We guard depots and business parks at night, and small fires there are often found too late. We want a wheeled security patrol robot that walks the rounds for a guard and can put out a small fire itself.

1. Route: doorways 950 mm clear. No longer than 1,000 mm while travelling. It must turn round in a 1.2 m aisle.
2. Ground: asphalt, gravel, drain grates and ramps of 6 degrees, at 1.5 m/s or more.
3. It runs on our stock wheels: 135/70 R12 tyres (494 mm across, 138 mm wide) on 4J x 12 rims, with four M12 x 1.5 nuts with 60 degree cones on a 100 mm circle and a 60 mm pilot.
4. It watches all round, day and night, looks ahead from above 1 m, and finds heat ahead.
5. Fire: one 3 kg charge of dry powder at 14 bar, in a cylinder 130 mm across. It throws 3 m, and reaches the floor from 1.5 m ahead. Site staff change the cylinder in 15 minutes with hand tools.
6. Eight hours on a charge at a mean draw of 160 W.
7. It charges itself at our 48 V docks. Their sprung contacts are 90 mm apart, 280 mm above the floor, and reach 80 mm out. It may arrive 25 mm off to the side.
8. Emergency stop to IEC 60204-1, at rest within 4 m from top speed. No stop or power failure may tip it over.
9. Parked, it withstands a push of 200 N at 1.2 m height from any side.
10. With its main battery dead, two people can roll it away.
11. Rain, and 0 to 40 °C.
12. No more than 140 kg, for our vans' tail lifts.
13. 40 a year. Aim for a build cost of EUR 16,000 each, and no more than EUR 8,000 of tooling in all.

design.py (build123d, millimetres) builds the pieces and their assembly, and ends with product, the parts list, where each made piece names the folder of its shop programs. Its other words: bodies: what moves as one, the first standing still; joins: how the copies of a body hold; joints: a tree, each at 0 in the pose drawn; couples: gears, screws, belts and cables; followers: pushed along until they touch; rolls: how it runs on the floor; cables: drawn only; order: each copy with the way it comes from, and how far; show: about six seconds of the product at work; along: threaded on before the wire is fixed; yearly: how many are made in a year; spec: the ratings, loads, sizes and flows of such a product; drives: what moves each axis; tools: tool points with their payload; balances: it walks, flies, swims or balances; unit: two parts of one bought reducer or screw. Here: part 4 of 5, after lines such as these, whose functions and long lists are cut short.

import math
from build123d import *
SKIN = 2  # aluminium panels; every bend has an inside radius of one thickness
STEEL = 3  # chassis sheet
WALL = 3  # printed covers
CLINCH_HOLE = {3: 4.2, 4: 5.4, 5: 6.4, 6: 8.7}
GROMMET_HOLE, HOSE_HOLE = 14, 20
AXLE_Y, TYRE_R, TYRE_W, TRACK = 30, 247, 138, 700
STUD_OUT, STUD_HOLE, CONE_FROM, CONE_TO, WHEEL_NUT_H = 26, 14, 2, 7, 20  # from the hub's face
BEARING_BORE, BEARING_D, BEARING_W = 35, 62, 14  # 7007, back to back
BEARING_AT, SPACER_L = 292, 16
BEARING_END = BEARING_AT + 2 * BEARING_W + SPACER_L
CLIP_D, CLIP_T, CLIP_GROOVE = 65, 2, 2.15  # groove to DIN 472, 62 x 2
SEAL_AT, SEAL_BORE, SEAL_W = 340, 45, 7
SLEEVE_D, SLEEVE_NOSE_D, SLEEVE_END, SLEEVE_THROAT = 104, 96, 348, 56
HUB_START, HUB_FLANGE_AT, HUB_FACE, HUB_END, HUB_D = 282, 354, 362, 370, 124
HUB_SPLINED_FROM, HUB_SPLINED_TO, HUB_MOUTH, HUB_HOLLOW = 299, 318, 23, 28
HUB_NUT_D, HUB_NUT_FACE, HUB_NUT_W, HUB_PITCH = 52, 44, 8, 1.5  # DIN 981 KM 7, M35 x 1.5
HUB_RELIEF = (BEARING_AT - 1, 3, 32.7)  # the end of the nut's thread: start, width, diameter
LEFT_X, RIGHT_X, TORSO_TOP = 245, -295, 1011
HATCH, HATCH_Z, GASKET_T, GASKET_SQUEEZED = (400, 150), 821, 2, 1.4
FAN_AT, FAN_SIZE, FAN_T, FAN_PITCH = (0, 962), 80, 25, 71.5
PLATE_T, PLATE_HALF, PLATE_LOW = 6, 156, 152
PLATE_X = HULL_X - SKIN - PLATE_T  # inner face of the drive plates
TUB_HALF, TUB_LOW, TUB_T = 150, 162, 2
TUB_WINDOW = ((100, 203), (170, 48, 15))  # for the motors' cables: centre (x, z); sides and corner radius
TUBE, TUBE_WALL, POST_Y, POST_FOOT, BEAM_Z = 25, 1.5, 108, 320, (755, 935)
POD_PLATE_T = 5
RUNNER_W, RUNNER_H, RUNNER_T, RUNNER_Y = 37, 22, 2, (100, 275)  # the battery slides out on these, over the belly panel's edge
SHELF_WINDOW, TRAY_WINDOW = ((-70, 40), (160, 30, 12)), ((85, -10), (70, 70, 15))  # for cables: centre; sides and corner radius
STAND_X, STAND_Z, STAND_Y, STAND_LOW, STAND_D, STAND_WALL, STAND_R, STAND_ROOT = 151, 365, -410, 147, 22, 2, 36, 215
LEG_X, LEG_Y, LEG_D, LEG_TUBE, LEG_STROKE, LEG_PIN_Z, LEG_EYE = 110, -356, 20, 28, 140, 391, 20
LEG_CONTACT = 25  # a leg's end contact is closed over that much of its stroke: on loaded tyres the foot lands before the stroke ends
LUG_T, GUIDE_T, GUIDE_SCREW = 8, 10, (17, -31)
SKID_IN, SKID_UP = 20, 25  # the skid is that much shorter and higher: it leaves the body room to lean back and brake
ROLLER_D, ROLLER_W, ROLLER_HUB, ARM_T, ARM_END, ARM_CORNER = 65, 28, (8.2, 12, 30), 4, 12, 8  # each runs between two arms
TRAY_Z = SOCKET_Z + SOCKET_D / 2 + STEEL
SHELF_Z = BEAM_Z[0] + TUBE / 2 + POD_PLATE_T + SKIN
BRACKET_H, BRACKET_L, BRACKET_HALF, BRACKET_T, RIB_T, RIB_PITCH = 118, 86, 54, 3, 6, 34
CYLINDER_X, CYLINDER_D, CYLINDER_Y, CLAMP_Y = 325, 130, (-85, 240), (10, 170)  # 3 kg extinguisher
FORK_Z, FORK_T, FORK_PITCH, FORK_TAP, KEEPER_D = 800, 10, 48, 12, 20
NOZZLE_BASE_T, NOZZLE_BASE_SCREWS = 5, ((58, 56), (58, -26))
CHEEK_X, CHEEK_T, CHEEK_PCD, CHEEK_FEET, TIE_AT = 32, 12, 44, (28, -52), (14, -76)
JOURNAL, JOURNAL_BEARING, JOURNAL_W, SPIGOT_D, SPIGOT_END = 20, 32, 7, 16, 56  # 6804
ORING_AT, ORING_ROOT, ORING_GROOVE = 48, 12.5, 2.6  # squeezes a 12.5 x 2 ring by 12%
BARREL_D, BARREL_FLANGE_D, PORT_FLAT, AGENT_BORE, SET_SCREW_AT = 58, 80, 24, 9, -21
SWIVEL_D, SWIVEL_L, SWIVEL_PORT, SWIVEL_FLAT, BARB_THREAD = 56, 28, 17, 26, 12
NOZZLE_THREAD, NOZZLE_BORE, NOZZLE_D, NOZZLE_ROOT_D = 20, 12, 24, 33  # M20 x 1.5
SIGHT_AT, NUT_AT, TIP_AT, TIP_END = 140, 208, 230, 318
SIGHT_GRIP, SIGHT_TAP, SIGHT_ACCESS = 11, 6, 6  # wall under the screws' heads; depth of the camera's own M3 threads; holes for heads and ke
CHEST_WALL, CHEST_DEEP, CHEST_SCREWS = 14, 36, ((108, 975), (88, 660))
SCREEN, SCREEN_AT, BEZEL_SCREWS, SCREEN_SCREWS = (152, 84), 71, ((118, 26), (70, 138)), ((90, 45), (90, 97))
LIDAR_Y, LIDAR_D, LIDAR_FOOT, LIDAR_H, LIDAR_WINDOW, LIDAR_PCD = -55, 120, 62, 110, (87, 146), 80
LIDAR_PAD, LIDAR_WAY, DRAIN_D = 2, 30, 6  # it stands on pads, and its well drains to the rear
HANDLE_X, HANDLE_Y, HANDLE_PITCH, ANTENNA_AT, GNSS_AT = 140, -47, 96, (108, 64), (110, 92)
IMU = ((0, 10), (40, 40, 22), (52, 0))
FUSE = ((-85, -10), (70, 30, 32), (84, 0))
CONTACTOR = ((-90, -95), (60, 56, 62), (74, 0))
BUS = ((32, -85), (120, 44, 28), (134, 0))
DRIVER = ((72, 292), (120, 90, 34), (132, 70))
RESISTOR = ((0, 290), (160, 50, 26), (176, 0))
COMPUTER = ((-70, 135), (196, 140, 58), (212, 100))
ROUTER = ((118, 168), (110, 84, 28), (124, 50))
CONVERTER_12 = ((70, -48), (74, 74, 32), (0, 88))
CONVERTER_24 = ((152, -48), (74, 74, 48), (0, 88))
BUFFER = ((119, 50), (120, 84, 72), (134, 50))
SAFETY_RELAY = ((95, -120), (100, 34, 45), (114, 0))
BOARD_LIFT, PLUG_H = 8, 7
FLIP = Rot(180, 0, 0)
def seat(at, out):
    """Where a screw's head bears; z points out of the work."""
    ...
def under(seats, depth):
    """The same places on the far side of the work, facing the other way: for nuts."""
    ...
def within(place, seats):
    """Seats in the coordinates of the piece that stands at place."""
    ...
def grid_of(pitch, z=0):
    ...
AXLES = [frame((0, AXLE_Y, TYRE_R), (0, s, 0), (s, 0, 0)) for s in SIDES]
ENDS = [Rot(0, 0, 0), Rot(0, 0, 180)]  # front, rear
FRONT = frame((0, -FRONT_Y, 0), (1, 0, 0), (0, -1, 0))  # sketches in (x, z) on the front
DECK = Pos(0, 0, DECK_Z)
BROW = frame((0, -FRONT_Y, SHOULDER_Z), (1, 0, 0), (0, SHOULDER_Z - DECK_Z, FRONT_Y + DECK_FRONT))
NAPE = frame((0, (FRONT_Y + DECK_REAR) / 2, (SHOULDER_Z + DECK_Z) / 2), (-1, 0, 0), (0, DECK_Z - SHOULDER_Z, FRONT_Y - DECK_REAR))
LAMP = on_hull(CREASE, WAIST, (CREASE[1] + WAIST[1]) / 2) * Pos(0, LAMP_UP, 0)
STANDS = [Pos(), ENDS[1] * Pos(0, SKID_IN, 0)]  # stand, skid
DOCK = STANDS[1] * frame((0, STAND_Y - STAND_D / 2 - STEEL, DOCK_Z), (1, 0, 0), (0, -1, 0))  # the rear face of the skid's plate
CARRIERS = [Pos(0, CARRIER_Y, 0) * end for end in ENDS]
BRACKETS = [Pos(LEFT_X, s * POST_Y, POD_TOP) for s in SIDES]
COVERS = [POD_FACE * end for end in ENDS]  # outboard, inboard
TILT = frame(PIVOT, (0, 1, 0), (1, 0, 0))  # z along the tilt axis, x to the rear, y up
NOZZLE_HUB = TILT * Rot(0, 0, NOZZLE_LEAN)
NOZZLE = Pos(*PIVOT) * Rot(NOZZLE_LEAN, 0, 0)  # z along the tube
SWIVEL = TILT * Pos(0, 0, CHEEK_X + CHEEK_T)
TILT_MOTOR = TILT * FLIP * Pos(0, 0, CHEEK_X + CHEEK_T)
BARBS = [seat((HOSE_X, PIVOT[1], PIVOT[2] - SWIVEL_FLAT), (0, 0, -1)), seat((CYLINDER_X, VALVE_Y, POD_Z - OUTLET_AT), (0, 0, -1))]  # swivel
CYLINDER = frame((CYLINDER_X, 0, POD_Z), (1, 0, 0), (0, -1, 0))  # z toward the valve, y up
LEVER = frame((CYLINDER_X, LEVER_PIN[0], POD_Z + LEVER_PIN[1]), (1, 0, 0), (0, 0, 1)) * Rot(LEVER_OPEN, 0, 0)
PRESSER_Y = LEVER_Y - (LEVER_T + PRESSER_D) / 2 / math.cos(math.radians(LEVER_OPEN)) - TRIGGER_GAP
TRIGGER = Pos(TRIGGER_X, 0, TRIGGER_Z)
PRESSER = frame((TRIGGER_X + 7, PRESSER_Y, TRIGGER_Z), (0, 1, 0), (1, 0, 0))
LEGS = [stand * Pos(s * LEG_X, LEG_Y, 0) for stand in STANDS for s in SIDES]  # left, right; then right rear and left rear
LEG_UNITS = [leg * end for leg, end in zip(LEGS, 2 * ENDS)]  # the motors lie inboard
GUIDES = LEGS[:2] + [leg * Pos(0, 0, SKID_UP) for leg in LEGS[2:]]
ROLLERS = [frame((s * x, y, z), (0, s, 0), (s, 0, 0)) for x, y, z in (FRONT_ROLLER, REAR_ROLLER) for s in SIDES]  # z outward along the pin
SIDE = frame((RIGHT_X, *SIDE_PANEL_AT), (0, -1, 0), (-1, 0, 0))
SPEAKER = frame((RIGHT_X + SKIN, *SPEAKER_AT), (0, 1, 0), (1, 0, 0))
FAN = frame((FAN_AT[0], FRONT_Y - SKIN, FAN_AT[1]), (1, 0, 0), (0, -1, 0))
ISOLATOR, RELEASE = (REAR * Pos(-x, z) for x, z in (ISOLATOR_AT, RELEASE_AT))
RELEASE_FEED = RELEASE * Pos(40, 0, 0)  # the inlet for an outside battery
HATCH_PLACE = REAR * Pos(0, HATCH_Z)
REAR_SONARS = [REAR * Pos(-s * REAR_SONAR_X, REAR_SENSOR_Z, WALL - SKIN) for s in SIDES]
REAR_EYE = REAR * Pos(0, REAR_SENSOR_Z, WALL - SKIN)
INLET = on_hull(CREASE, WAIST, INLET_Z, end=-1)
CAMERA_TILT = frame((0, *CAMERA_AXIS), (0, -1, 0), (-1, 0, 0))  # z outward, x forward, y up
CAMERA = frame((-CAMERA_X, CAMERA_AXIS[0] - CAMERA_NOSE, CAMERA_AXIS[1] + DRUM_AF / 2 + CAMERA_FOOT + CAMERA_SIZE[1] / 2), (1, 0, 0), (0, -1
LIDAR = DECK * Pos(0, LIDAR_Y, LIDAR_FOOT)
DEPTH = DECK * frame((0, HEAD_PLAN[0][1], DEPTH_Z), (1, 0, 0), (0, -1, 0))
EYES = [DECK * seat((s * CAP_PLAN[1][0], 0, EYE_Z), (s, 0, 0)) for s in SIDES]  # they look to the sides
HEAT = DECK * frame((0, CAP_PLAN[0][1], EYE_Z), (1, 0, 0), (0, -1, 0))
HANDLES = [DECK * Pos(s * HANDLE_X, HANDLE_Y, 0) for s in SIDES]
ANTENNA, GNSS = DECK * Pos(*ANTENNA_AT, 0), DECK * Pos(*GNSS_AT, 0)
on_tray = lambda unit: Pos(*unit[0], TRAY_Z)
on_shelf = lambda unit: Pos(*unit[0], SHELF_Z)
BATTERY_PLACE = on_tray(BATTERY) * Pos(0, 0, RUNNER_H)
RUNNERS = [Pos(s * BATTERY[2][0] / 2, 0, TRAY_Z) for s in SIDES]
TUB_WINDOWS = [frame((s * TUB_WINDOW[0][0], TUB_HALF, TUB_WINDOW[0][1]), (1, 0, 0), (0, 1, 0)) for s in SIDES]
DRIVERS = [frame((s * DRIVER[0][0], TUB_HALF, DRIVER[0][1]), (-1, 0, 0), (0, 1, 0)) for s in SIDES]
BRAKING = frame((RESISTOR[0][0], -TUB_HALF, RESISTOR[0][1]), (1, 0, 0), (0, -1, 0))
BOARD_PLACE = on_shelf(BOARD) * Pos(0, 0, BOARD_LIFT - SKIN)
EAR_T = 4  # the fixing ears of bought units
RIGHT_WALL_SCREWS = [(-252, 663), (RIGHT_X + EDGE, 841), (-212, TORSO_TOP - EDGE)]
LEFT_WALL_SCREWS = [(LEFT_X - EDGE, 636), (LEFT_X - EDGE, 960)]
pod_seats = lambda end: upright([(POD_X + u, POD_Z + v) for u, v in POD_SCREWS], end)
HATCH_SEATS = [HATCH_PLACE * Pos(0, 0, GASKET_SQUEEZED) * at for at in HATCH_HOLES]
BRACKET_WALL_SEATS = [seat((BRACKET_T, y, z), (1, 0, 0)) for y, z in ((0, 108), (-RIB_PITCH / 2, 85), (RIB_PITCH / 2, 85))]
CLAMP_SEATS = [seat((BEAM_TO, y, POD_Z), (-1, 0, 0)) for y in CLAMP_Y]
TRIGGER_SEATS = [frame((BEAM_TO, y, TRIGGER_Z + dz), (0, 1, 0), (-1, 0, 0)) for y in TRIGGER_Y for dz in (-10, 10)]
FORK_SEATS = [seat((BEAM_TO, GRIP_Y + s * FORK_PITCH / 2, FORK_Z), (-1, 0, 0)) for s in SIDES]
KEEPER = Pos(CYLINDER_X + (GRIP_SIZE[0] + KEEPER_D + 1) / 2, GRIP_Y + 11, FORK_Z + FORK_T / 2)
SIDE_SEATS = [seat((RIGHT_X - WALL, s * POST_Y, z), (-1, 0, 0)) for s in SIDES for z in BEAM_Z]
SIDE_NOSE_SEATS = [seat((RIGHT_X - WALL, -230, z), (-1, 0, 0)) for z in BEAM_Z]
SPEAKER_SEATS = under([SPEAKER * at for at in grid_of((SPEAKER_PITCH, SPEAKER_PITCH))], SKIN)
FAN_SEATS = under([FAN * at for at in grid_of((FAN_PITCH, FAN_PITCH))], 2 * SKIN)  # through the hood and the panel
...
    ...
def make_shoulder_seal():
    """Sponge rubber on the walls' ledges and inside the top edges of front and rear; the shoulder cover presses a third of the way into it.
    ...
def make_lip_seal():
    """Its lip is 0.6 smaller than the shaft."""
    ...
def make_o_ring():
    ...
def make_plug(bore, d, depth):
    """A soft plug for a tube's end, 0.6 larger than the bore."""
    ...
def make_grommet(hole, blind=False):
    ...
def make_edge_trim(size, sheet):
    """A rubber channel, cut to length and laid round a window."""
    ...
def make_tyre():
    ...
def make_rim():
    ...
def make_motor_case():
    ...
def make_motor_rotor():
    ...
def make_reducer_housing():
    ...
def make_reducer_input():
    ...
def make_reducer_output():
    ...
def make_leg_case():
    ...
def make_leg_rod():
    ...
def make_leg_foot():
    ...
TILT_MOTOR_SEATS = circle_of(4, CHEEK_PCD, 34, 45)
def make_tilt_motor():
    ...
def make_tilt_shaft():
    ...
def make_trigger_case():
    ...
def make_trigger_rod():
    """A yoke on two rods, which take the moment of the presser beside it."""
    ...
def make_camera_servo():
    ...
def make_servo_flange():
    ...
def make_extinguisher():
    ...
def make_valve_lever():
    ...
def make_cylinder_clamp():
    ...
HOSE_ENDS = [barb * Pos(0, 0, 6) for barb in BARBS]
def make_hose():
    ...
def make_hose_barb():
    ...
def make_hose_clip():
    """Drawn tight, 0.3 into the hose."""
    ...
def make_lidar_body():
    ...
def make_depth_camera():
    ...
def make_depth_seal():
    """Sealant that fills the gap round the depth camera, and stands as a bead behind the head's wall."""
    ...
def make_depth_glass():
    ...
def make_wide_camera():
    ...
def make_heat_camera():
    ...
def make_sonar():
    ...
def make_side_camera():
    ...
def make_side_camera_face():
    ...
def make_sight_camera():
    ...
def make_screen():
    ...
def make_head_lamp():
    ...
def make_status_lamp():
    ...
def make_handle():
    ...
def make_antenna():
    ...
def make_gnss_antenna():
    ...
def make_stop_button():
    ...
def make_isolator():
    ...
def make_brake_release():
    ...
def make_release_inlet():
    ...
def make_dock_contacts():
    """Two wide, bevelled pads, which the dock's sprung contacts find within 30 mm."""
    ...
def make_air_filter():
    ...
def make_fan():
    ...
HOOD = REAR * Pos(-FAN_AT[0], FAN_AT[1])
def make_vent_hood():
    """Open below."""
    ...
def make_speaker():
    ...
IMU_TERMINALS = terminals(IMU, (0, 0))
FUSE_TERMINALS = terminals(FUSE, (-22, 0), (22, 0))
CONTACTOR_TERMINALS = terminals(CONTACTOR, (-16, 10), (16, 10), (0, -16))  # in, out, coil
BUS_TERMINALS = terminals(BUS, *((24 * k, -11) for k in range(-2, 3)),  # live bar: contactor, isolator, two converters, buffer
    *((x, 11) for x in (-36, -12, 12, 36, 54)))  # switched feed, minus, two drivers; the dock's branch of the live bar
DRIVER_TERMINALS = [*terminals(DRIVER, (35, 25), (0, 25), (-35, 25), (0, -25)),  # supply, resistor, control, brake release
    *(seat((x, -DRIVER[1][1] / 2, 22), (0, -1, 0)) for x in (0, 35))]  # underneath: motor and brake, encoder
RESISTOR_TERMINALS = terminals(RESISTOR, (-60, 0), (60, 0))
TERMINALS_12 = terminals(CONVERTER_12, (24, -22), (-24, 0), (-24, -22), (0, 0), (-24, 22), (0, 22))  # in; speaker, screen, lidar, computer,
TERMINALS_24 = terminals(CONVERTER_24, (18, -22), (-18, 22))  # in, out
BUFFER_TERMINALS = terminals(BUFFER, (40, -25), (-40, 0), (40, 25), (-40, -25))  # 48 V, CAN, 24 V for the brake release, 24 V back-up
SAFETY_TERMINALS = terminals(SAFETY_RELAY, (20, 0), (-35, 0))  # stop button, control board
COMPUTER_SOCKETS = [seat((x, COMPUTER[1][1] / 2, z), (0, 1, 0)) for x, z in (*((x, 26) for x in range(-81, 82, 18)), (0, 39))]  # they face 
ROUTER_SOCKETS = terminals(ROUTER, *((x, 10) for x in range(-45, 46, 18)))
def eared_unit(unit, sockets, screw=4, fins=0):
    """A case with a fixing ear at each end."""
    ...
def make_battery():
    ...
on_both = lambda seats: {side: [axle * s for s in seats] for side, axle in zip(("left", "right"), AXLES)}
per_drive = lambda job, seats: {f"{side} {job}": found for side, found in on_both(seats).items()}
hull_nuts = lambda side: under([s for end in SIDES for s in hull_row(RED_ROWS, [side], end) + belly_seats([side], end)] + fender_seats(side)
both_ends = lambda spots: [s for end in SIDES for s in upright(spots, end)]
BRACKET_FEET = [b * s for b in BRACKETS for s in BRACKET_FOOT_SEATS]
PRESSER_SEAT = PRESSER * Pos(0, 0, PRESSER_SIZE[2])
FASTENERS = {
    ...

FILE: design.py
    "Long panel screw": {
        "bracket backs": [b * s for b in BRACKETS for s in BRACKET_WALL_SEATS], "side panel": SIDE_SEATS,
        "pod front": NOZZLE_BASE_SEATS[:2], "nozzle base": NOZZLE_BASE_SEATS[2:], "dock": DOCK_SEATS},
    "Cover screw": {
        "lid": LID_SEATS, "outboard cover": [COVERS[0] * s for s in COVER_SEATS], "inboard cover": [COVERS[1] * s for s in COVER_SEATS], "lamp housing": LAMP_SEATS,
        "deck": DECK_SEATS},
    "Fitting screw": {
        "speaker": SPEAKER_SEATS, "handles": HANDLE_SEATS, "lidar": LIDAR_SEATS, "drum": [CAMERA_TILT * s for s in DRUM_SEATS],
        "camera": [CAMERA_TILT * s for s in CAMERA_SEATS],
        "servo": [CAMERA_TILT * s for s in SERVO_SEATS]},
    "Unit screw": {"tray": TRAY_SEATS, "tub": TUB_SEATS, "shelf units": SHELF_UNIT_SEATS},
    "Tapping screw": {
        "chest": CHEST_SEATS, "bezel": BEZEL_SEATS, "head": HEAD_SEATS, "neck": NECK_SEATS, "hanger": HANGER_SEATS,
        "screen": SCREEN_SEATS, "lamp": LED_SEATS, "boss": BOSS_SEATS},
    "Hood screw": {"fan": FAN_SEATS},
    "Hood nut": {"fan": under(FAN_SEATS, 2 * SKIN + FAN_T)},
    "Board screw": {"board": BOARD_SEATS, "depth camera": DEPTH_SEATS},
    "Flange screw": per_drive("sleeve", SLEEVE_SEATS),
    "Battery screw": {"battery": BATTERY_SEATS},
    "Motor screw": per_drive("motor", MOTOR_SEATS),
    "Collar screw": per_drive("collar", [COLLAR_SEAT]),
    "Reducer screw": per_drive("reducer", REDUCER_SEATS),
    "Wheel stud": on_both(WHEEL_SEATS),
    "Wheel nut": on_both(WHEEL_SEATS),
    "Socket screw": {"stand": SOCKET_SEATS[:2], "skid": SOCKET_SEATS[2:]},
    "Mount screw": {
        "trigger": TRIGGER_SEATS, "fork": FORK_SEATS, "stand": [at * s for at in GUIDES[:2] for s in GUIDE_SEATS], "skid": [at * s for at in GUIDES[2:] for s in GUIDE_SEATS]},
    "Thumb screw": {"fork": [KEEPER]},
    "Tie screw": {"tie": TIE_SEATS},
    "Clamp screw": {"clamps": CLAMP_SEATS},
    "Leg pin": {"stand": LEG_PINS[:2], "skid": LEG_PINS[2:]},
    "Leg nut": {"stand": under(LEG_PINS[:2], LUG_T + LEG_EYE), "skid": under(LEG_PINS[2:], LUG_T + LEG_EYE)},
    "Roller pin": {"stand": ROLLER_PINS[:2], "skid": ROLLER_PINS[2:]},
    "Roller nut": {"stand": under(ROLLER_PINS[:2], FORK_W), "skid": under(ROLLER_PINS[2:], FORK_W)},
    "Small screw": {"cheek": [TILT * Pos(0, 0, -CHEEK_X) * s for s in CHEEK_HEAD_SEATS]},
    "Cheek screw": {"cheeks": CHEEK_SEATS},
    "Gearmotor screw": {"tilt motor": [TILT_MOTOR * s for s in TILT_MOTOR_SEATS]},
    "Swivel screw": {"swivel": [SWIVEL * s for s in SWIVEL_HOLES]},
    "Sight screw": {"sight": [NOZZLE * s for s in SIGHT_SEATS]},
    "Presser screw": {"presser": [PRESSER_SEAT]},
    "Set screw": {"hub": [SET_SCREW]},
    "Mount set screw": {"sight": [NOZZLE * s for s in MOUNT_SEATS]},
    "Antenna nut": {"antennas": under([ANTENNA, GNSS], SKIN)},
    "Panel nut": {"stop button": under([NAPE], SKIN), "isolator": [ISOLATOR], "brake release": under([RELEASE], SKIN), "release inlet": under([RELEASE_FEED], SKIN)},
    "Standoff": {"Shelf-1": STANDOFF_SEATS},
    "Clinch nut M5": {  # by the sheet that they are pressed into
        "Left hull side-1": hull_nuts(1), "Right hull side-1": hull_nuts(-1),
        "Right wall-1": under(both_ends(RIGHT_WALL_SCREWS), 2 * SKIN) + under(SIDE_NOSE_SEATS, WALL + SKIN), "Left wall-1": under(both_ends(LEFT_WALL_SCREWS), 2 * SKIN),
        "Pod shell-1": under(pod_seats(1) + pod_seats(-1), 2 * SKIN) + under(BRACKET_FEET, BRACKET_T + SKIN), "Rear panel-1": under(HATCH_SEATS, 2 * SKIN + GASKET_SQUEEZED),
        "Pod front-1": under(NOZZLE_BASE_SEATS[:2], NOZZLE_BASE_T + SKIN), "Front panel-1": under(NOZZLE_BASE_SEATS[2:], NOZZLE_BASE_T + SKIN)},
    "Clinch nut M4": {
        "Chassis tub-1": under(TUB_SEATS, EAR_T + TUB_T), "Tray-1": under(TRAY_SEATS, EAR_T + STEEL), "Shelf-1": under(SHELF_UNIT_SEATS, EAR_T + SKIN),
        "Shoulder cover-1": under(DECK_SEATS, SKIN),
        "Pod front-1": under([COVERS[0] * s for s in COVER_SEATS], WALL + SKIN),
        "Front panel-1": under(LAMP_SEATS + [COVERS[1] * s for s in COVER_SEATS], WALL + SKIN)},
    "Clinch nut M6": {"Battery runner-1": under(BATTERY_SEATS[2:], EAR_T + RUNNER_T), "Battery runner-2": under(BATTERY_SEATS[:2], EAR_T + RUNNER_T)},
}


def fitted(kind, shape):
    return [s * shape for seats in FASTENERS[kind].values() for s in seats]


def placed(places, shape):
    return [place * shape for place in places]


BEARING_SEATS = [axle * Pos(0, 0, z) for axle in AXLES for z in (BEARING_AT, BEARING_END - BEARING_W)]
TILT_BEARINGS = [TILT * side * Pos(0, 0, CHEEK_X) for side in (Pos(), FLIP)]
along_axles = lambda z: [axle * Pos(0, 0, z) for axle in AXLES]

if __name__ == "__main__":
    assembly = Compound(children=[
        Location() * make_chassis_tub(),  # Chassis tub-1
        *placed([Pos(PLATE_X, 0, 0), Pos(-PLATE_X - PLATE_T, 0, 0)], make_drive_plate()),  # Drive plate
        *placed(SOCKETS, make_socket()),  # Socket
        Location() * make_tray(),  # Tray-1
        *placed(RUNNERS, make_battery_runner()),  # Battery runner
        *placed([post * Pos(0, 0, POST_FOOT) for post in POSTS], make_lower_post()),  # Lower post
        *placed([post * Pos(0, 0, BEAM_Z[0] + TUBE / 2) for post in POSTS], make_upper_post()),  # Upper post
        *placed([beam for z in BEAM_Z for beam in BEAMS[z]], make_beam()),  # Beam
        *placed([beam * Pos(0, 0, -POD_PLATE_T) for z in BEAM_Z for beam in BEAMS[z]] + SHELF_PADS, make_beam_cap()),  # Beam cap
        Location() * make_pod_plate(),  # Pod plate-1
        *placed(CARRIERS, make_lid_carrier()),  # Lid carrier
        *placed(AXLES, make_wheel_sleeve()),  # Wheel sleeve
        *placed(AXLES, make_hub_shaft()),  # Hub shaft
        *placed(BEARING_SEATS, ring(BEARING_BORE, 43, BEARING_W)),  # Wheel bearing inner ring
        *placed(BEARING_SEATS, make_outer_ring(43, BEARING_D, BEARING_W, 55)),  # Wheel bearing outer ring
        *placed(along_axles(BEARING_AT + BEARING_W), make_inner_spacer()),  # Inner spacer
        *placed(along_axles(BEARING_AT + BEARING_W), make_outer_spacer()),  # Outer spacer
        *placed(along_axles(BEARING_AT - CLIP_T), make_circlip(SLEEVE_THROAT, CLIP_D, CLIP_T, 12)),  # Circlip
        *placed(along_axles(SEAL_AT), make_lip_seal()),  # Lip seal
        *placed(along_axles(BEARING_AT), make_hub_nut()),  # Hub nut
        *placed(along_axles(HUB_END), make_plug(HUB_HOLLOW, 44, 10)),  # Hub cap
        *placed(AXLES, make_reducer_housing()),  # Reducer housing
        *placed(AXLES, make_reducer_input()),  # Reducer input
        *placed(AXLES, make_reducer_output()),  # Reducer output
        *placed(AXLES, make_motor_case()),  # Wheel motor
        *placed(AXLES, make_motor_rotor()),  # Wheel motor rotor
        *placed(along_axles(TRACK / 2), make_rim()),  # Rim
        *placed(along_axles(TRACK / 2), make_tyre()),  # Tyre
        Location() * make_left_hull_side(),  # Left hull side-1
        Location() * make_right_hull_side(),  # Right hull side-1
        Location() * make_left_fender(),  # Left fender-1
        Location() * make_right_fender(),  # Right fender-1
        *placed(ENDS, make_belly_panel()),  # Belly panel
        Location() * make_front_panel(),  # Front panel-1
        Location() * make_rear_panel(),  # Rear panel-1
        HATCH_PLACE * Pos(0, 0, GASKET_SQUEEZED) * make_hatch(),  # Hatch-1
        HATCH_PLACE * Pos(0, 0, GASKET_SQUEEZED - GASKET_T) * make_hatch_gasket(),  # Hatch gasket-1
        Location() * make_left_wall(),  # Left wall-1
        Location() * make_right_wall(),  # Right wall-1
        Location() * make_shoulder_cover(),  # Shoulder cover-1
        Location() * make_shoulder_seal(),  # Shoulder seal-1
        Location() * make_hip_seal(0),  # Right front hip seal-1
        Location() * make_hip_seal(1),  # Left front hip seal-1
        Location() * make_hip_seal(2),  # Left rear hip seal-1
        Location() * make_hip_seal(3),  # Right rear hip seal-1
        SIDE * make_side_panel(),  # Side panel-1
        FRONT * make_chest_panel(),  # Chest panel-1
        FRONT * Pos(0, 0, CHEST_DEEP - 1.5) * make_light_guide(),  # Light guide-1
        CHEST_LAMP * make_status_lamp(),  # Status lamp-1
        LAMP * make_lamp_housing(),  # Lamp housing-1
        LAMP * make_head_lamp(),  # Head lamp-1
        *placed(SONARS + REAR_SONARS, make_sonar()),  # Ultrasonic sensor
        BROW * make_screen_bezel(),  # Screen bezel-1
        BROW * make_screen(),  # Screen-1
        BROW * Pos(0, SCREEN_AT, SCREEN_STEP) * make_screen_gasket(),  # Screen gasket-1
        DECK * make_head_base(),  # Head base-1
        DECK * make_head_cap(),  # Head cap-1
        DECK * make_camera_bracket(),  # Camera bracket-1
        LIDAR * make_lidar_body(),  # Lidar-1
        LIDAR * Pos(0, 0, LIDAR_WINDOW[0] - LIDAR_FOOT) * ring(LIDAR_D - 6, LIDAR_D, LIDAR_WINDOW[1] - LIDAR_WINDOW[0]),  # Lidar window-1
        LIDAR * Pos(0, 0, -LIDAR_PAD) * ring(LIDAR_WAY, LIDAR_WAY + 16, 3),  # Lidar seal-1
        DEPTH * make_depth_camera(),  # Depth camera-1
        DEPTH * make_depth_glass(),  # Depth camera glass-1
        DEPTH * make_depth_seal(),  # Depth camera seal-1
        *placed([*EYES, REAR_EYE], make_wide_camera()),  # Wide camera
        HEAT * make_heat_camera(),  # Heat camera-1
        *placed(HANDLES, make_handle()),  # Handle
        ANTENNA * make_antenna(),  # Antenna-1
        GNSS * make_gnss_antenna(),  # Satellite antenna-1
        NAPE * make_stop_button(),  # Stop button-1
        CAMERA_TILT * make_camera_boss(),  # Camera boss-1
        CAMERA_TILT * make_camera_servo(),  # Camera servo-1
        CAMERA_TILT * make_servo_flange(),  # Camera servo flange-1
        CAMERA_TILT * make_camera_drum(),  # Camera drum-1
        CAMERA * make_side_camera(),  # Side camera-1
        CAMERA * make_side_camera_face(),  # Side camera face-1
        Location() * make_pod_shell(),  # Pod shell-1
        Location() * make_pod_front(),  # Pod front-1
        Location() * make_pod_cover(),  # Pod cover-1
        *placed(BRACKETS, make_pod_bracket()),  # Pod bracket
        *placed(RIBS, make_bracket_rib()),  # Bracket rib
        CYLINDER * make_extinguisher(),  # Extinguisher-1
        LEVER * make_valve_lever(),  # Valve lever-1
        *placed([CYLINDER * Pos(0, 0, -y) for y in CLAMP_Y], make_cylinder_clamp()),  # Cylinder clamp
        Location() * make_valve_fork(),  # Valve fork-1
        TRIGGER * make_trigger_case(),  # Trigger actuator-1
        TRIGGER * make_trigger_rod(),  # Trigger rod-1
        PRESSER * make_trigger_presser(),  # Trigger presser-1
        Location() * make_hose(),  # Hose-1
        *placed(BARBS, make_hose_barb()),  # Hose barb
        *placed([end * Pos(0, 0, 2) for end in HOSE_ENDS], make_hose_clip()),  # Hose clip
        HOSE_WAY * make_grommet(HOSE_HOLE),  # Hose grommet-1
        Location() * make_nozzle_base(),  # Nozzle base-1
        TILT * Pos(0, 0, CHEEK_X) * make_outboard_cheek(),  # Outboard cheek-1
        TILT * Pos(0, 0, -CHEEK_X) * make_inboard_cheek(),  # Inboard cheek-1
        TILT * Pos(*TIE_AT, 0) * make_tie_bar(),  # Tie bar-1
        *placed(TILT_BEARINGS, make_tilt_inner_ring()),  # Tilt bearing inner ring
        *placed(TILT_BEARINGS, make_tilt_outer_ring()),  # Tilt bearing outer ring
        TILT_BEARINGS[0] * Pos(0, 0, JOURNAL_W) * make_wave_washer(),  # Wave washer-1
        NOZZLE_HUB * make_nozzle_hub(),  # Nozzle hub-1
        TILT * Pos(0, 0, ORING_AT + ORING_GROOVE / 2) * make_o_ring(),  # Swivel seal-1
        SWIVEL * make_swivel(),  # Swivel-1
        TILT_MOTOR * make_tilt_motor(),  # Tilt motor-1
        NOZZLE_HUB * make_tilt_shaft(),  # Tilt motor shaft-1
        NOZZLE * make_nozzle_tube(),  # Nozzle tube-1
        NOZZLE * Pos(0, 0, NUT_AT) * make_nut(NOZZLE_THREAD, 32, TIP_AT - NUT_AT),  # Nozzle nut-1
        NOZZLE * make_nozzle_tip(),  # Nozzle tip-1
        NOZZLE * Pos(0, 0, TIP_END - TIP_MOUTH[1]) * make_blow_off_cap(),  # Blow-off cap-1
        NOZZLE * make_sight_mount(),  # Sight mount-1
        NOZZLE * make_sight_camera(),  # Sight camera-1
        *placed(COVERS, make_nozzle_cover()),  # Nozzle cover
        Location() * make_stand_frame(),  # Stand frame-1
        Location() * make_stand_plate(),  # Stand plate-1
        *placed([STANDS[0], STANDS[1] * Pos(0, 0, SKID_UP)], make_stand_shelf()),  # Stand shelf
        *placed(BUMPERS, make_bumper()),  # Bumper
        *placed(BUMPER_ENDS, make_plug(STAND_D - 2 * STAND_WALL, STAND_D, 7)),  # Tube plug
        *placed(LUGS, make_leg_lug()),  # Leg lug
        *placed(GUIDES, make_leg_guide()),  # Leg guide
        *placed(LEG_UNITS, make_leg_case()),  # Leg actuator
        *placed(LEGS, make_leg_rod()),  # Leg rod
        *placed(LEGS, make_leg_foot()),  # Leg foot
        ENDS[1] * make_skid(),  # Skid-1
        *placed(CORES, make_tube_core()),  # Tube core
        STANDS[1] * make_skid_plate(),  # Skid plate-1
        *placed(ARMS[:4], make_front_arm()),  # Front arm
        *placed(ARMS[4:], make_rear_arm()),  # Rear arm
        *placed(ROLLERS, make_roller()),  # Roller
        *placed([roller * Pos(0, 0, -ROLLER_HUB[2] / 2) for roller in ROLLERS], ring(*ROLLER_HUB)),  # Roller hub
        BATTERY_PLACE * make_battery(),  # Battery-1
        on_tray(IMU) * eared_unit(IMU, IMU_TERMINALS),  # Inertial unit-1
        on_tray(FUSE) * eared_unit(FUSE, FUSE_TERMINALS),  # Main fuse-1
        on_tray(CONTACTOR) * eared_unit(CONTACTOR, CONTACTOR_TERMINALS),  # Contactor-1
        on_tray(BUS) * eared_unit(BUS, BUS_TERMINALS),  # Distribution block-1
        *placed(DRIVERS, eared_unit(DRIVER, DRIVER_TERMINALS)),  # Servo driver
        BRAKING * eared_unit(RESISTOR, RESISTOR_TERMINALS),  # Braking resistor-1
        Location() * make_shelf(),  # Shelf-1

        on_shelf(COMPUTER) * eared_unit(COMPUTER, COMPUTER_SOCKETS, fins=15),  # Computer-1
        on_shelf(ROUTER) * eared_unit(ROUTER, ROUTER_SOCKETS),  # Router-1
        on_shelf(BUFFER) * eared_unit(BUFFER, BUFFER_TERMINALS),  # Buffer module-1
        on_shelf(SAFETY_RELAY) * eared_unit(SAFETY_RELAY, SAFETY_TERMINALS),  # Safety relay-1
        on_shelf(CONVERTER_12) * eared_unit(CONVERTER_12, TERMINALS_12),  # Converter 12 V-1
        on_shelf(CONVERTER_24) * eared_unit(CONVERTER_24, TERMINALS_24),  # Converter 24 V-1
        BOARD_PLACE * make_control_board(),  # Control board-1
        *placed([CHEST_WAY, SIGHT_WAY, POD_WAY, *BELLY_WAYS[:2], *REAR_WAYS], make_grommet(GROMMET_HOLE)),  # Grommet
        BELLY_WAYS[2] * make_grommet(GROMMET_HOLE, blind=True),  # Blind grommet-1
        Pos(*SHELF_WINDOW[0], SHELF_Z) * make_edge_trim(SHELF_WINDOW[1], SKIN),  # Shelf trim-1
        Pos(*TRAY_WINDOW[0], TRAY_Z) * make_edge_trim(TRAY_WINDOW[1], STEEL),  # Tray trim-1
        *placed(TUB_WINDOWS, make_edge_trim(TUB_WINDOW[1], TUB_T)),  # Tub trim
        ISOLATOR * make_isolator(),  # Isolator-1
        RELEASE * make_brake_release(),  # Brake release-1
        RELEASE_FEED * make_release_inlet(),  # Release inlet-1
        INLET * Pos(0, 0, -SKIN) * make_air_filter(),  # Air filter-1
        DOCK * make_dock_contacts(),  # Dock contacts-1
        FAN * make_fan(),  # Fan-1
        HOOD * make_vent_hood(),  # Vent hood-1
        SPEAKER * make_speaker(),  # Speaker-1
        *fitted("Panel screw", make_button_screw(5, 8)),  # Panel screw
        *fitted("Long panel screw", make_button_screw(5, 10)),  # Long panel screw
        *fitted("Cover screw", make_button_screw(4, 8)),  # Cover screw
        *fitted("Fitting screw", make_button_screw(4, 10)),  # Fitting screw
        *fitted("Unit screw", make_cap_screw(4, 10)),  # Unit screw
        *fitted("Tapping screw", make_tapping_screw(13)),  # Tapping screw
        *fitted("Board screw", make_cap_screw(3, 6)),  # Board screw
        *fitted("Flange screw", make_cap_screw(6, 16)),  # Flange screw
        *fitted("Motor screw", make_cap_screw(6, 20)),  # Motor screw
        *fitted("Collar screw", make_cap_screw(4, 12)),  # Collar screw
        *fitted("Reducer screw", make_cap_screw(6, 70)),  # Reducer screw
        *fitted("Wheel stud", make_wheel_stud()),  # Wheel stud
        *fitted("Wheel nut", make_wheel_nut()),  # Wheel nut
        *fitted("Hood screw", make_button_screw(4, 35)),  # Hood screw
        *fitted("Hood nut", make_nut(4, 7, 3.2, 1.8)),  # Hood nut
        *fitted("Small screw", make_button_screw(3, 6)),  # Small screw
        *fitted("Thumb screw", make_thumb_screw()),  # Thumb screw
        *fitted("Battery screw", make_cap_screw(6, 12)),  # Battery screw
        *fitted("Socket screw", make_cap_screw(6, 16)),  # Socket screw
        *fitted("Mount screw", make_cap_screw(5, 16)),  # Mount screw
        *fitted("Tie screw", make_cap_screw(5, 20)),  # Tie screw
        *fitted("Clamp screw", make_cap_screw(8, 16)),  # Clamp screw
        *fitted("Leg pin", make_cap_screw(8, 40)),  # Leg pin
        *fitted("Leg nut", make_nut(8, 13, 6.8, 2.4)),  # Leg nut
        *fitted("Roller pin", make_cap_screw(8, 50)),  # Roller pin
        *fitted("Roller nut", make_nut(8, 13, 6.8, 2.4)),  # Roller nut
        *fitted("Cheek screw", make_countersunk_screw(5, 16)),  # Cheek screw
        *fitted("Gearmotor screw", make_cap_screw(4, 45)),  # Gearmotor screw
        *fitted("Swivel screw", make_cap_screw(4, 35)),  # Swivel screw
        *fitted("Sight screw", make_cap_screw(3, 16)),  # Sight screw
        *fitted("Presser screw", make_cap_screw(6, 50)),  # Presser screw
        *fitted("Set screw", make_set_screw(8, SET_SCREW_L)),  # Set screw
        *fitted("Mount set screw", make_set_screw(5, MOUNT_SET_L)),  # Mount set screw
        *fitted("Antenna nut", make_nut(12, 18, 6)),  # Antenna nut
        *fitted("Panel nut", make_nut(22, 27, 6)),  # Panel nut
        *fitted("Standoff", ring(3, CLINCH_HOLE[3], BOARD_LIFT)),  # Standoff
        *fitted("Clinch nut M5", make_clinch_nut(5)),  # Clinch nut M5
        *fitted("Clinch nut M4", make_clinch_nut(4)),  # Clinch nut M4
        *fitted("Clinch nut M6", make_clinch_nut(6)),  # Clinch nut M6
    ])


# ================================================================ the product
RED, BLACK, GREY, STEEL_GREY = "#c21d17 paint", "#1c1c1e paint", "#5a5860 paint", "dark grey paint"
SATIN = "#202024 paint"
SHEET, S235 = "aluminium 5052-H32", "mild steel S235"
PITCH = {3: 0.5, 4: 0.7, 5: 0.8, 6: 1, 8: 1.25, 12: 1.75}


def made(name, material, finish, threads=None):
    piece = {"folder": name.lower().replace(" ", "_"), "material": material, "finish": finish}
    return {name: {**piece, "threads": threads} if threads else piece}


def bought(name, what, finish=None, grams=None, **more):
    return {name: {"bought": what, **({"finish": finish} if finish else {}), **({"grams": grams} if grams else {}), **more}}


def tapped(seats, d, depth, start=0, pitch=None, male=False):
    ends = lambda s, z: [round(v, 3) for v in (s * Pos(0, 0, -z)).position]
    return [{"male": male, "d": d, "pitch": pitch or PITCH[d], "from": ends(s, start), "to": ends(s, start + depth)} for s in seats]


WHEEL, LIDAR_UNIT = "wheel 135/70 R12 on 4J x 12 steel rim, 4 x 100", "lidar 32 lines 12 V 10 W"
WHEEL_BEARING = "sealed angular contact ball bearing 7007-B-2RS, 35 x 62 x 14, ground for light preload in pairs"
ROLLER = "polyurethane roller 65 x 28 on two ball bearings, with its hub sleeve for an M8 pin"
REDUCER = "planetary reducer, 90 mm, two stages, 20:1, with splined output DIN 5480 W22 x 1.25"
MOTOR = "brushless servo motor 48 V 750 W 3000 rpm, with spring-applied brake of 4 N m and encoder"
LEG_ACTUATOR = f"linear actuator 24 V 60 W 500 N, self-locking, with limit switches, end contact set to close {LEG_CONTACT} mm early, Hall feedback and hand crank socket"
TRIGGER_ACTUATOR = "guided linear actuator with two rods, 24 V 20 W 400 N, 35 mm stroke, with limit switches"
GEARMOTOR = "geared DC motor 24 V 25 W 5 rpm, with self-locking worm and absolute encoder"
SERVO = "sealed tilt servo 24 V 8 W 2 N m, with absolute encoder"
EXTINGUISHER = "dry powder extinguisher 3 kg, 14 bar, with self-closing lever valve, contact gauge and pickup tube for lying use"
HIPS = ("Right front", "Left front", "Left rear", "Right rear")
STEREO, BULLET = "depth camera 5 V 2 W", "day and night network camera 12 V 5 W"

PIECES = {
    **made("Chassis tub", S235, STEEL_GREY), **made("Drive plate", S235, STEEL_GREY), **made("Tray", S235, STEEL_GREY),
    **made("Socket", "structural steel S355", STEEL_GREY), **made("Battery runner", S235, STEEL_GREY),
    **made("Lower post", S235, STEEL_GREY), **made("Upper post", S235, STEEL_GREY), **made("Beam", S235, STEEL_GREY), **made("Beam cap", S235, STEEL_GREY),
    **made("Pod plate", S235, STEEL_GREY), **made("Lid carrier", S235, STEEL_GREY),
    **made("Wheel sleeve", "aluminium 6061-T6", SATIN),
    **made("Hub shaft", "alloy steel 42CrMo4", "zinc steel", tapped([Pos(0, 0, HUB_START) * FLIP], BEARING_BORE, HUB_RELIEF[0] - HUB_START, 0, HUB_PITCH, True)),
    **made("Inner spacer", S235, "steel"), **made("Outer spacer", S235, "steel"),
    **made("Left hull side", SHEET, RED), **made("Right hull side", SHEET, RED), **made("Belly panel", SHEET, BLACK),
    **made("Left fender", SHEET, BLACK), **made("Right fender", SHEET, BLACK), **made("Hatch gasket", "foam", "black rubber"),
    **made("Front panel", SHEET, RED), **made("Rear panel", SHEET, RED), **made("Hatch", SHEET, RED), **made("Left wall", SHEET, RED), **made("Right wall", SHEET, RED),
    **made("Shoulder cover", SHEET, RED), **made("Shelf", SHEET, "aluminium"), **made("Camera bracket", SHEET, "aluminium"),
    **made("Side panel", "PA12", BLACK), **made("Chest panel", "PA12", BLACK), **made("Light guide", "acrylic", "#8f9a9c plastic"), **made("Lamp housing", "PA12", BLACK),
    **made("Screen bezel", "PA12", RED), **made("Head base", "PA12", RED), **made("Head cap", "PA12", RED), **made("Camera boss", "PA12", GREY),
    **made("Camera drum", "PA12", GREY),
    **made("Pod shell", SHEET, RED), **made("Pod front", SHEET, RED), **made("Pod cover", SHEET, BLACK), **made("Pod bracket", SHEET, BLACK),
    **made("Bracket rib", SHEET, BLACK),
    **made("Trigger presser", "stainless steel 303", "stainless steel"), **made("Nozzle base", "aluminium 6061-T6", SATIN),
    **made("Outboard cheek", "aluminium 6061-T6", "aluminium"), **made("Inboard cheek", "aluminium 6061-T6", "aluminium"),
    **made("Tie bar", "aluminium 6061-T6", "aluminium"), **made("Valve fork", "aluminium 6061-T6", "aluminium"),
    **made("Nozzle hub", "aluminium 6061-T6", "chrome", tapped([HUB_PORT], NOZZLE_THREAD, PORT_TAP, pitch=1.5)),
    **made("Nozzle tube", "aluminium 6061-T6", "chrome", [
        *tapped([Pos(0, 0, PORT_FLAT)], NOZZLE_THREAD, PORT_FLAT - TUBE_FOOT - 3, 3, 1.5, True),
        *tapped([Pos(0, 0, TUBE_TOP)], NOZZLE_THREAD, TUBE_TOP - NUT_AT - 3, 0, 1.5, True)]),
    **made("Nozzle tip", "aluminium 6061-T6", SATIN, tapped([Pos(0, 0, TIP_AT) * FLIP], NOZZLE_THREAD, TIP_TAP, pitch=1.5)),
    **made("Swivel", "aluminium 6061-T6", "aluminium"), **made("Sight mount", "aluminium 6061-T6", SATIN), **made("Nozzle cover", "PA12", BLACK),
    **made("Stand frame", "structural steel S355", BLACK),  # it bears 4 kN on the front rollers
    **made("Stand plate", S235, BLACK), **made("Stand shelf", S235, BLACK), **made("Bumper", S235, BLACK),
    **made("Leg lug", S235, BLACK), **made("Tube core", S235, BLACK), **made("Skid", S235, BLACK),
    **made("Leg guide", "acetal (POM)", "black plastic"), **made("Skid plate", S235, BLACK), **made("Control board", "FR4", "green plastic"),
    **made("Front arm", S235, BLACK), **made("Rear arm", S235, BLACK), **made("Screen gasket", "foam", "black rubber"),

    **bought("Tyre", WHEEL, "black rubber", 4100, material="rubber"), **bought("Rim", WHEEL, "#101012 paint", 3700, material="steel"),
    **bought("Wheel bearing inner ring", WHEEL_BEARING, "steel", 50), **bought("Wheel bearing outer ring", WHEEL_BEARING, "steel", 105),
    **bought("Circlip", "circlip without lugs, for a DIN 472 groove 62 x 2", "blackened steel", 11, material="spring steel", flexible=True),
    **bought("Lip seal", "shaft seal 45 x 62 x 7 NBR", "black rubber", 14, material="rubber NBR"),
    **bought("Hub nut", "slotted nut DIN 981 KM 7, M35 x 1.5", "steel", 60, material="steel", threads=tapped([Pos()], BEARING_BORE, HUB_NUT_W, pitch=HUB_PITCH)),
    **bought("Wheel stud", "press-in wheel stud M12 x 1.5 x 34, with head and knurl 12.6, class 10.9", "zinc steel", 35,
        threads=tapped([Pos(0, 0, STUD_OUT)], 12, STUD_OUT, 0, 1.5, True)),
    **bought("Wheel nut", "wheel nut M12 x 1.5 with 60 degree cone, 19 across flats", "blackened steel", 25,
        threads=tapped([Pos(0, 0, WHEEL_NUT_H)], 12, WHEEL_NUT_H - CONE_FROM - 0.5, pitch=1.5)),
    **bought("Hub cap", "plug 28", "black rubber", 6, material="rubber EPDM"), **bought("Tube plug", "tube plug 22", "black rubber", 2, material="rubber EPDM"),
    **bought("Reducer housing", REDUCER, "steel", 3300, threads=tapped(MOTOR_SEATS, 6, 15, 8) + tapped(REDUCER_SEATS, 6, 14, 60)),
    **bought("Reducer input", REDUCER, "steel", 300, threads=tapped([COLLAR_SEAT], 4, 12, 4.75)), **bought("Reducer output", REDUCER, "steel", 420),
    **bought("Wheel motor", MOTOR, "black paint", 2900), **bought("Wheel motor rotor", MOTOR, "steel", 200),
    **bought("Leg actuator", LEG_ACTUATOR, "aluminium", 850), **bought("Leg rod", LEG_ACTUATOR, "aluminium", 150, threads=tapped([Pos(0, 0, 6) * FLIP], 8, 16)),
    **bought("Leg foot", "buffer foot 22, with M8 stud", "black plastic", 12, threads=tapped([Pos(0, 0, 18)], 8, 12, male=True)),
    **bought("Roller", ROLLER, "black plastic", 125), **bought("Roller hub", ROLLER, "steel", 15),
    **bought("Tilt motor", GEARMOTOR, "zinc steel", 500), **bought("Tilt motor shaft", GEARMOTOR, "steel", 17),
    **bought("Tilt bearing inner ring", "BEARING 6804"), **bought("Tilt bearing outer ring", "BEARING 6804"),
    **bought("Wave washer", "wave washer for a bearing of 32, 0.3 thick", "blackened steel", 0.4, material="spring steel", flexible=True),
    **bought("Swivel seal", "ORING 12.5x2", material="rubber NBR"),
    **bought("Blow-off cap", "blow-off plug for a nozzle of 18", "black rubber", 2, material="silicone"),
    **bought("Thumb screw", "knurled thumb screw DIN 653 M5 x 10", "stainless steel", 11, threads=tapped([Pos()], 5, FORK_T, male=True)),
    **bought("Trigger actuator", TRIGGER_ACTUATOR, "aluminium", 480, threads=tapped(within(TRIGGER, TRIGGER_SEATS), 5, 12, POD_PLATE_T + SKIN)),
    **bought("Trigger rod", TRIGGER_ACTUATOR, "stainless steel", 70, threads=tapped([seat((7, PRESSER_Y, 0), (1, 0, 0))], 6, 17)),
    **bought("Camera servo", SERVO, SATIN, 420, threads=tapped(SERVO_SEATS, 4, 9, 6)),
    **bought("Camera servo flange", SERVO, "aluminium", 40, threads=tapped(DRUM_SEATS, 4, 7, 5)),
    **bought("Extinguisher", EXTINGUISHER, "red paint", 4700, material="steel", threads=tapped(within(CYLINDER, BARBS[1:]), 12, 15, pitch=1.5)),
    **bought("Valve lever", EXTINGUISHER, "black paint", 50, material="steel"),
    **bought("Cylinder clamp", "hinged, rubber-lined clamp 130 with over-centre catch and M8 boss", "zinc steel", 210, threads=tapped([seat((LEFT_X - CYLINDER_X, 0, 0), (-1, 0, 0))], 8, 12)),
    **bought("Hose", "braided hose 10 x 16, 25 bar", "black rubber", 55, material="rubber EPDM", flexible=True),
    **bought("Hose barb", "swivelling hose tail 10, M12 x 1.5, with O-ring", "brass", 14, material="brass", threads=tapped([Pos()], 12, BARB_THREAD, pitch=1.5, male=True)),
    **bought("Hose clip", "worm-drive hose clip 12 to 20", "stainless steel", 5),
    **{name: {"bought": what, "finish": "black rubber", "grams": grams, "material": "rubber EPDM"} for name, what, grams in (
        ("Grommet", "cable grommet 10, for a 14 hole", 1), ("Blind grommet", "blind grommet for a 14 hole", 1), ("Hose grommet", "grommet 16, for a 20 hole", 1),
        ("Shelf trim", "edge trim for 2 mm sheet, 360 long", 4), ("Tray trim", "edge trim for 3 mm sheet, 255 long", 3),
        ("Tub trim", "edge trim for 2 mm sheet, 410 long", 5))},
    **bought("Shoulder seal", "self-adhesive sponge seal, EPDM, 4 thick, 1900 long", "black rubber", 20, material="foam"),
    **bought("Lidar seal", "self-adhesive foam ring 30 x 46 x 3, EPDM", "black rubber", 1, material="foam"),
    **{f"{corner} hip seal": {"bought": f"bead of red polyurethane sealant, {corner.lower()} hip", "finish": RED, "grams": 3, "material": "rubber"} for corner in HIPS},
    **bought("Depth camera seal", "bead of black polyurethane sealant", "black rubber", 3, material="rubber"),
    **bought("Air filter", "self-adhesive filter frame 190 x 62, with a washable G4 mat", "black plastic", 25, material="ABS"),
    **bought("Nozzle nut", "long hexagon nut M20 x 1.5, stainless", "chrome", 95, material="stainless steel 304",
        threads=tapped([Pos(0, 0, TIP_AT - NUT_AT)], NOZZLE_THREAD, TIP_AT - NUT_AT, pitch=1.5)),
    **bought("Sight camera", "thermal camera 384 x 288, 12 V 3 W", "#262628 paint", 260, threads=tapped(SIGHT_SEATS, 3, SIGHT_TAP, SIGHT_GRIP)),
    **bought("Lidar", LIDAR_UNIT, "aluminium", 1400, threads=tapped(within(LIDAR, LIDAR_SEATS), 4, 10, WALL + LIDAR_PAD)),
    **bought("Lidar window", LIDAR_UNIT, "#123f9c plastic", 80),
    **bought("Depth camera", STEREO, "aluminium", 66, threads=tapped(within(DEPTH, DEPTH_SEATS), 3, 6, SKIN)), **bought("Depth camera glass", STEREO, "black plastic", 6),
    **bought("Heat camera", "thermal camera 256 x 192, 56 x 42 degrees, 5 V 1 W", "black plastic", 20),
    **bought("Wide camera", "wide-angle day and night camera, 150 degrees, with infra-red lamps, 5 V 3 W", "black plastic", 40), **bought("Ultrasonic sensor", "ultrasonic sensor 24 V 0.5 W", "#1c1c1e plastic", 35),
    **bought("Side camera", BULLET, "white paint", 430, threads=tapped(within(CAMERA, [CAMERA_TILT * s for s in CAMERA_SEATS]), 4, 10, WALL)),
    **bought("Side camera face", BULLET, "black plastic", 30),
    **bought("Screen", "7 inch display 12 V 4 W, with cover glass", "#121214 plastic", 260), **bought("Head lamp", "LED lamp 24 V 8 W", "chrome", 110),
    **bought("Status lamp", "LED light sheet 24 V 6 W, cut to size", "white plastic", 120),
    **bought("Handle", "bow handle 8 x 96, M4", "chrome", 55, threads=tapped([at * FLIP for at in grid_of((0, HANDLE_PITCH))], 4, 11)),
    **bought("Antenna", "whip antenna, M12 x 1 bulkhead", "black plastic", 45, threads=tapped([Pos()], 12, 11, pitch=1, male=True)),
    **bought("Satellite antenna", "GNSS antenna, M12 x 1 bulkhead", "black plastic", 40, threads=tapped([Pos()], 12, 11, pitch=1, male=True)),
    **bought("Stop button", "emergency stop button 22 mm, two channels", "red plastic", 60, threads=tapped([Pos()], 22, 14, pitch=1, male=True)),
    **bought("Isolator", "battery isolator switch 60 V 100 A", "black plastic", 150, threads=tapped([Pos(0, 0, 12)], 22, 14, pitch=1, male=True)),
    **bought("Dock contacts", "charging contact block 60 V 20 A, dead until docked", "brass", 240, threads=tapped(within(DOCK, DOCK_SEATS), 5, 10, STEEL)),
    **bought("Brake release", "key switch 22 mm, 24 V 3 A, two contacts", "black plastic", 60, threads=tapped([Pos()], 22, 14, pitch=1, male=True)),
    **bought("Release inlet", "24 V inlet 22 mm, with screw cap, 3 A fuse and diode", "black plastic", 40, threads=tapped([Pos()], 22, 14, pitch=1, male=True)),
    **bought("Fan", "fan 24 V 2 W, 80 mm, with finger guard", "black plastic", 85, material="PBT-GF30"),
    **bought("Vent hood", "rain hood for an 80 mm fan", "black plastic", 30, material="ASA"),
    **bought("Speaker", "active speaker 12 V 15 W", "black plastic", 330, threads=tapped(within(SPEAKER, SPEAKER_SEATS), 4, 9, SKIN)),
    **bought("Battery", "LiFePO4 battery 48 V 40 Ah, 60 A and 120 A for 10 s, with protection, thermistor and two handles", "#23262b paint", 19000),
    **bought("Inertial unit", "inertial unit, CAN, 24 V 1 W", SATIN, 60), **bought("Main fuse", "fuse 60 A 58 V, in its holder", "black plastic", 80),
    **bought("Contactor", "contactor 48 V 100 A, 24 V coil, with precharge", "black plastic", 380),
    **bought("Distribution block", "distribution block 100 A, with live, switched and minus bars and branch fuses", "black plastic", 170),
    **bought("Servo driver", "servo driver 48 V, 20 A, 60 A peak, with brake output and release input, two-channel speed monitor and torque off", "#1f6fb5 paint", 450),
    **bought("Braking resistor", "twin braking resistor 2 x 5 ohm, 100 W", "aluminium", 380),
    **bought("Computer", "fanless industrial computer 12 V 35 W", SATIN, 1500),
    **bought("Router", "Wi-Fi, mobile and GNSS router 12 V 6 W, with two powered camera ports", "grey paint", 280),
    **bought("Buffer module", "lithium buffer module (DC UPS) 48 V 4 Ah 45 A, with protection, thermistor, a 24 V 10 A outlet and an unswitched one of 24 V 2 A behind a diode", "grey paint", 1500),
    **bought("Safety relay", "configurable safety relay 24 V 2 W, two channels, with two instant contacts, three delayed ones and a feedback input", "yellow plastic", 240),
    **bought("Converter 12 V", "DC-DC converter 48 V to 12 V 10 A, with five fused outlets", "aluminium", 280),
    **bought("Converter 24 V", "DC-DC converter 48 V to 24 V 25 A", "aluminium", 480),
    **bought("Panel nut", "panel nut M22 x 1", "zinc steel", 9, threads=tapped([Pos(0, 0, 6)], 22, 6, pitch=1)),
    # the hubs' nuts, and machine screws without a locking nut, are set in medium threadlocker, but for those of hatch, pod and rear panel, which are opened in service
    **{name: {"bought": size, "finish": "stainless steel"} for name, size in {  # A2-70
        "Panel screw": "ISO7380 M5x8", "Long panel screw": "ISO7380 M5x10", "Cover screw": "ISO7380 M4x8", "Fitting screw": "ISO7380 M4x10",
        "Tapping screw": "TAPPING 4.2x13", "Board screw": "ISO4762 M3x6", "Mount screw": "ISO4762 M5x16", "Tie screw": "ISO4762 M5x20",
        "Leg pin": "ISO4762 M8x40", "Leg nut": "ISO7040 M8", "Cheek screw": "ISO10642 M5x16", "Gearmotor screw": "ISO4762 M4x45",
        "Swivel screw": "ISO4762 M4x35", "Sight screw": "ISO4762 M3x16", "Mount set screw": "ISO4026 M5x6", "Antenna nut": "ISO4035 M12x1",
        "Hood screw": "ISO7380 M4x35", "Hood nut": "ISO10511 M4", "Small screw": "ISO7380 M3x6"}.items()},
    **{name: {"bought": size, "finish": "zinc steel"} for name, size in {  # screws of class 10.9; set screw and clinch nuts hardened
        "Flange screw": "ISO4762 M6x16", "Motor screw": "ISO4762 M6x20", "Collar screw": "ISO4762 M4x12", "Reducer screw": "ISO4762 M6x70",
        "Socket screw": "ISO4762 M6x16", "Battery screw": "ISO4762 M6x12", "Unit screw": "ISO4762 M4x10",
        "Clamp screw": "ISO4762 M8x16", "Presser screw": "ISO4762 M6x50", "Set screw": "ISO4026 M8x20", "Roller pin": "ISO4762 M8x50", "Roller nut": "ISO7040 M8",
        "Standoff": "STANDOFF M3x8", "Clinch nut M5": "CLINCH M5", "Clinch nut M4": "CLINCH M4", "Clinch nut M6": "CLINCH M6"}.items()},
}


def copies(kind, *jobs):
    """Name and seat of each fastener of that kind that does one of these jobs."""
    listed = [(job, s) for job, seats in FASTENERS[kind].items() for s in seats]
    return [(f"{kind}-{k}", s) for k, (job, s) in enumerate(listed, 1) if job in jobs]


def names(kind, *jobs):
    return [name for name, _ in copies(kind, *jobs)]


def numbered(name, *numbers):
    return [f"{name}-{k}" for k in numbers]


def outward(place):
    return [round(v, 6) for v in place.z_axis.direction]


def point(place):
    return [round(v, 2) for v in place.position]


def put(what, way=None, travel=None, **more):
    way = outward(way) if isinstance(way, Location) else way
    return {"put": [what] if isinstance(what, str) else list(what), **({"from": list(way)} if way else {}), **({"travel": travel} if travel else {}), **more}


def fasten(kind, *jobs, travel=20):
    """A step for each direction from which these fasteners go in."""
    ways = {}
    for name, s in copies(kind, *jobs):
        ways.setdefault(tuple(outward(s)), []).append(name)
    return [put(found, way, travel) for way, found in ways.items()]


def nuts(sheet):
    return [step for kind in PRESSED for step in fasten(kind, sheet, travel=10 if kind == "Standoff" else 4)]


def group(name, steps, way=None, travel=None, **more):
    """Built on the bench, then brought in as one."""
    return [{"group": name, "steps": steps}, put("@" + name, way, travel, **more)]


def chain(*pieces, how):
    return [[pieces[0], other, how] for other in pieces[1:]]


PRESSED = ("Clinch nut M4", "Clinch nut M5", "Clinch nut M6")
LEFT, RIGHT, AHEAD, BEHIND, ABOVE, BELOW = (1, 0, 0), (-1, 0, 0), (0, -1, 0), (0, 1, 0), (0, 0, 1), (0, 0, -1)
DRIVE_SIDES = (("left", 1, LEFT, RIGHT), ("right", 2, RIGHT, LEFT))
LEG_NAMES = ("left leg", "right leg", "right rear leg", "left rear leg")
ROLLER_NAMES = ("left roller", "right roller", "left rear roller", "right rear roller")

BODIES = {
    "body": ["Chassis tub-1"],
    **{f"{side} wheel": [*(f"{name}-{k}" for name in ("Hub shaft", "Rim", "Tyre", "Inner spacer", "Hub nut", "Hub cap", "Reducer output")),
                         *numbered("Wheel bearing inner ring", 2 * k - 1, 2 * k), *names("Wheel stud", side), *names("Wheel nut", side)] for side, k, *_ in DRIVE_SIDES},
    **{f"{side} rotor": [f"Wheel motor rotor-{k}", f"Reducer input-{k}", f"Collar screw-{k}"] for side, k, *_ in DRIVE_SIDES},
    **{leg: [f"Leg rod-{k}", f"Leg foot-{k}"] for k, leg in enumerate(LEG_NAMES, 1)},
    **{roller: [f"Roller-{k}"] for k, roller in enumerate(ROLLER_NAMES, 1)},
    "nozzle": ["Nozzle hub-1", "Nozzle tube-1", "Nozzle nut-1", "Nozzle tip-1", "Sight mount-1", "Sight camera-1", "Tilt motor shaft-1", "Swivel seal-1", "Set screw-1",
               "Blow-off cap-1", *numbered("Tilt bearing inner ring", 1, 2), *names("Sight screw", "sight"), *names("Mount set screw", "sight")],
    "trigger": ["Trigger rod-1", "Trigger presser-1", "Presser screw-1"],
    "valve lever": ["Valve lever-1"],
    "side camera": ["Camera drum-1", "Camera servo flange-1", "Side camera-1", "Side camera face-1", *names("Fitting screw", "drum", "camera")],
}

HIP_SEALS = [f"{corner} hip seal-1" for corner in HIPS]
POST_BEAM = {1: 2, 2: 1, 3: 2, 4: 1}  # which of the two beams stands on each post
PAD_BEAM = {5: 1, 6: 1, 7: 2, 8: 2, 9: 2}  # and which one carries each of the shelf's pads
JOINS = [
    # frame, stand and skid are MIG welded, the pod's aluminium brackets TIG welded
    *chain("Chassis tub-1", "Drive plate-1", "Drive plate-2", "Socket-1", "Socket-2", how="weld"),
    *chain("Tray-1", "Socket-1", "Socket-2", "Drive plate-1", "Drive plate-2", "Battery runner-1", "Battery runner-2", how="weld"),
    *([f"Lower post-{k}", f"Drive plate-{(k + 1) // 2}", "weld"] for k in POST_BEAM),
    *([f"{post}-{k}", f"Beam-{beam + level}", "weld"] for k, beam in POST_BEAM.items() for post, level in (("Lower post", 0), ("Upper post", 0), ("Upper post", 2))),
    *([f"Beam-{k}", end, "weld"] for k in range(1, 5) for end in (f"Beam cap-{k}", "Pod plate-1")),
    *([f"Beam-{beam}", f"Beam cap-{k}", "weld"] for k, beam in PAD_BEAM.items()),
    *([f"Lid carrier-{k}", beam, "weld"] for k in (1, 2) for beam in ("Beam-3", "Beam-4")),
    *chain("Stand frame-1", "Stand plate-1", "Bumper-1", "Bumper-2", "Stand shelf-1", "Tube core-1", "Tube core-2", how="weld"),
    *chain("Stand plate-1", "Stand shelf-1", "Leg lug-1", "Leg lug-2", how="weld"),
    *chain("Skid-1", "Skid plate-1", "Stand shelf-2", "Tube core-3", "Tube core-4", how="weld"),
    *chain("Skid plate-1", "Stand shelf-2", "Leg lug-3", "Leg lug-4", how="weld"),
    *([f"Front arm-{k}", piece, "weld"] for k in range(1, 5) for piece in ("Stand frame-1", "Stand shelf-1", "Stand plate-1")),
    *chain("Skid plate-1", *numbered("Rear arm", 1, 2, 3, 4), how="weld"),
    *([f"Pod bracket-{(k + 2) // 3}", f"Bracket rib-{k}", "weld"] for k in range(1, 7)),
    *([sheet, name, "press"] for kind in (*PRESSED, "Standoff") for sheet in FASTENERS[kind] for name in names(kind, sheet)),
    # the wheel bearings' inner rings are tight (k6) and drawn up by the hub's nut; their outer rings slide in (H7) between shoulder and circlip
    *([f"Hub shaft-{(k + 1) // 2}", f"Wheel bearing inner ring-{k}", "press"] for k in range(1, 5)),
    *([f"Hub shaft-{k}", stud, "press"] for side, k, *_ in DRIVE_SIDES for stud in names("Wheel stud", side)),
    *([f"{a}-{k}", f"{b}-{k}", how] for k in (1, 2) for a, b, how in (
        ("Wheel sleeve", "Lip seal", "press"), ("Wheel sleeve", "Circlip", "snap"), ("Hub shaft", "Hub cap", "press"),
        ("Reducer input", "Wheel motor rotor", "clamp"), ("Bumper", "Tube plug", "press"))),
    *chain("Nozzle hub-1", "Tilt bearing inner ring-1", "Tilt bearing inner ring-2", how="press"),
    ["Nozzle tip-1", "Blow-off cap-1", "press"],
    *chain("Extinguisher-1", "Cylinder clamp-1", "Cylinder clamp-2", how="clamp"),
    *chain("Hose-1", "Hose clip-1", "Hose clip-2", how="clamp"), *chain("Hose-1", "Hose barb-1", "Hose barb-2", how="press"),
    *chain("Front panel-1", "Grommet-1", "Grommet-2", how="snap"), ["Left wall-1", "Grommet-3", "snap"], ["Pod front-1", "Hose grommet-1", "snap"],
    *chain("Belly panel-1", "Grommet-4", "Grommet-5", "Blind grommet-1", how="snap"), *chain("Belly panel-2", *numbered("Grommet", 6, 7, 8), how="snap"),
    ["Shelf-1", "Shelf trim-1", "snap"], ["Tray-1", "Tray trim-1", "snap"], *chain("Chassis tub-1", "Tub trim-1", "Tub trim-2", how="snap"),
    # bedded in clear polyurethane sealant
    *chain("Chest panel-1", "Light guide-1", "Status lamp-1", how="glue"), *chain("Lamp housing-1", "Ultrasonic sensor-1", "Ultrasonic sensor-2", how="glue"),
    *chain("Head cap-1", "Wide camera-1", "Wide camera-2", "Heat camera-1", how="glue"), *chain("Rear panel-1", "Wide camera-3", "Ultrasonic sensor-3", "Ultrasonic sensor-4", how="glue"),
    *chain("Shoulder cover-1", "Head base-1", "Screen bezel-1", "Camera boss-1", how="glue"), ["Head base-1", "Head cap-1", "glue"],
    *chain("Shoulder cover-1", *HIP_SEALS, how="glue"), *chain("Depth camera seal-1", "Head base-1", "Depth camera-1", how="glue"),
    # self-adhesive. The upright seams of the panels are lapped on flanges
    *chain("Shoulder seal-1", "Left wall-1", "Right wall-1", how="glue"), ["Hatch-1", "Hatch gasket-1", "glue"], ["Head base-1", "Lidar seal-1", "glue"],
    ["Rear panel-1", "Air filter-1", "glue"], ["Screen-1", "Screen gasket-1", "glue"],
]
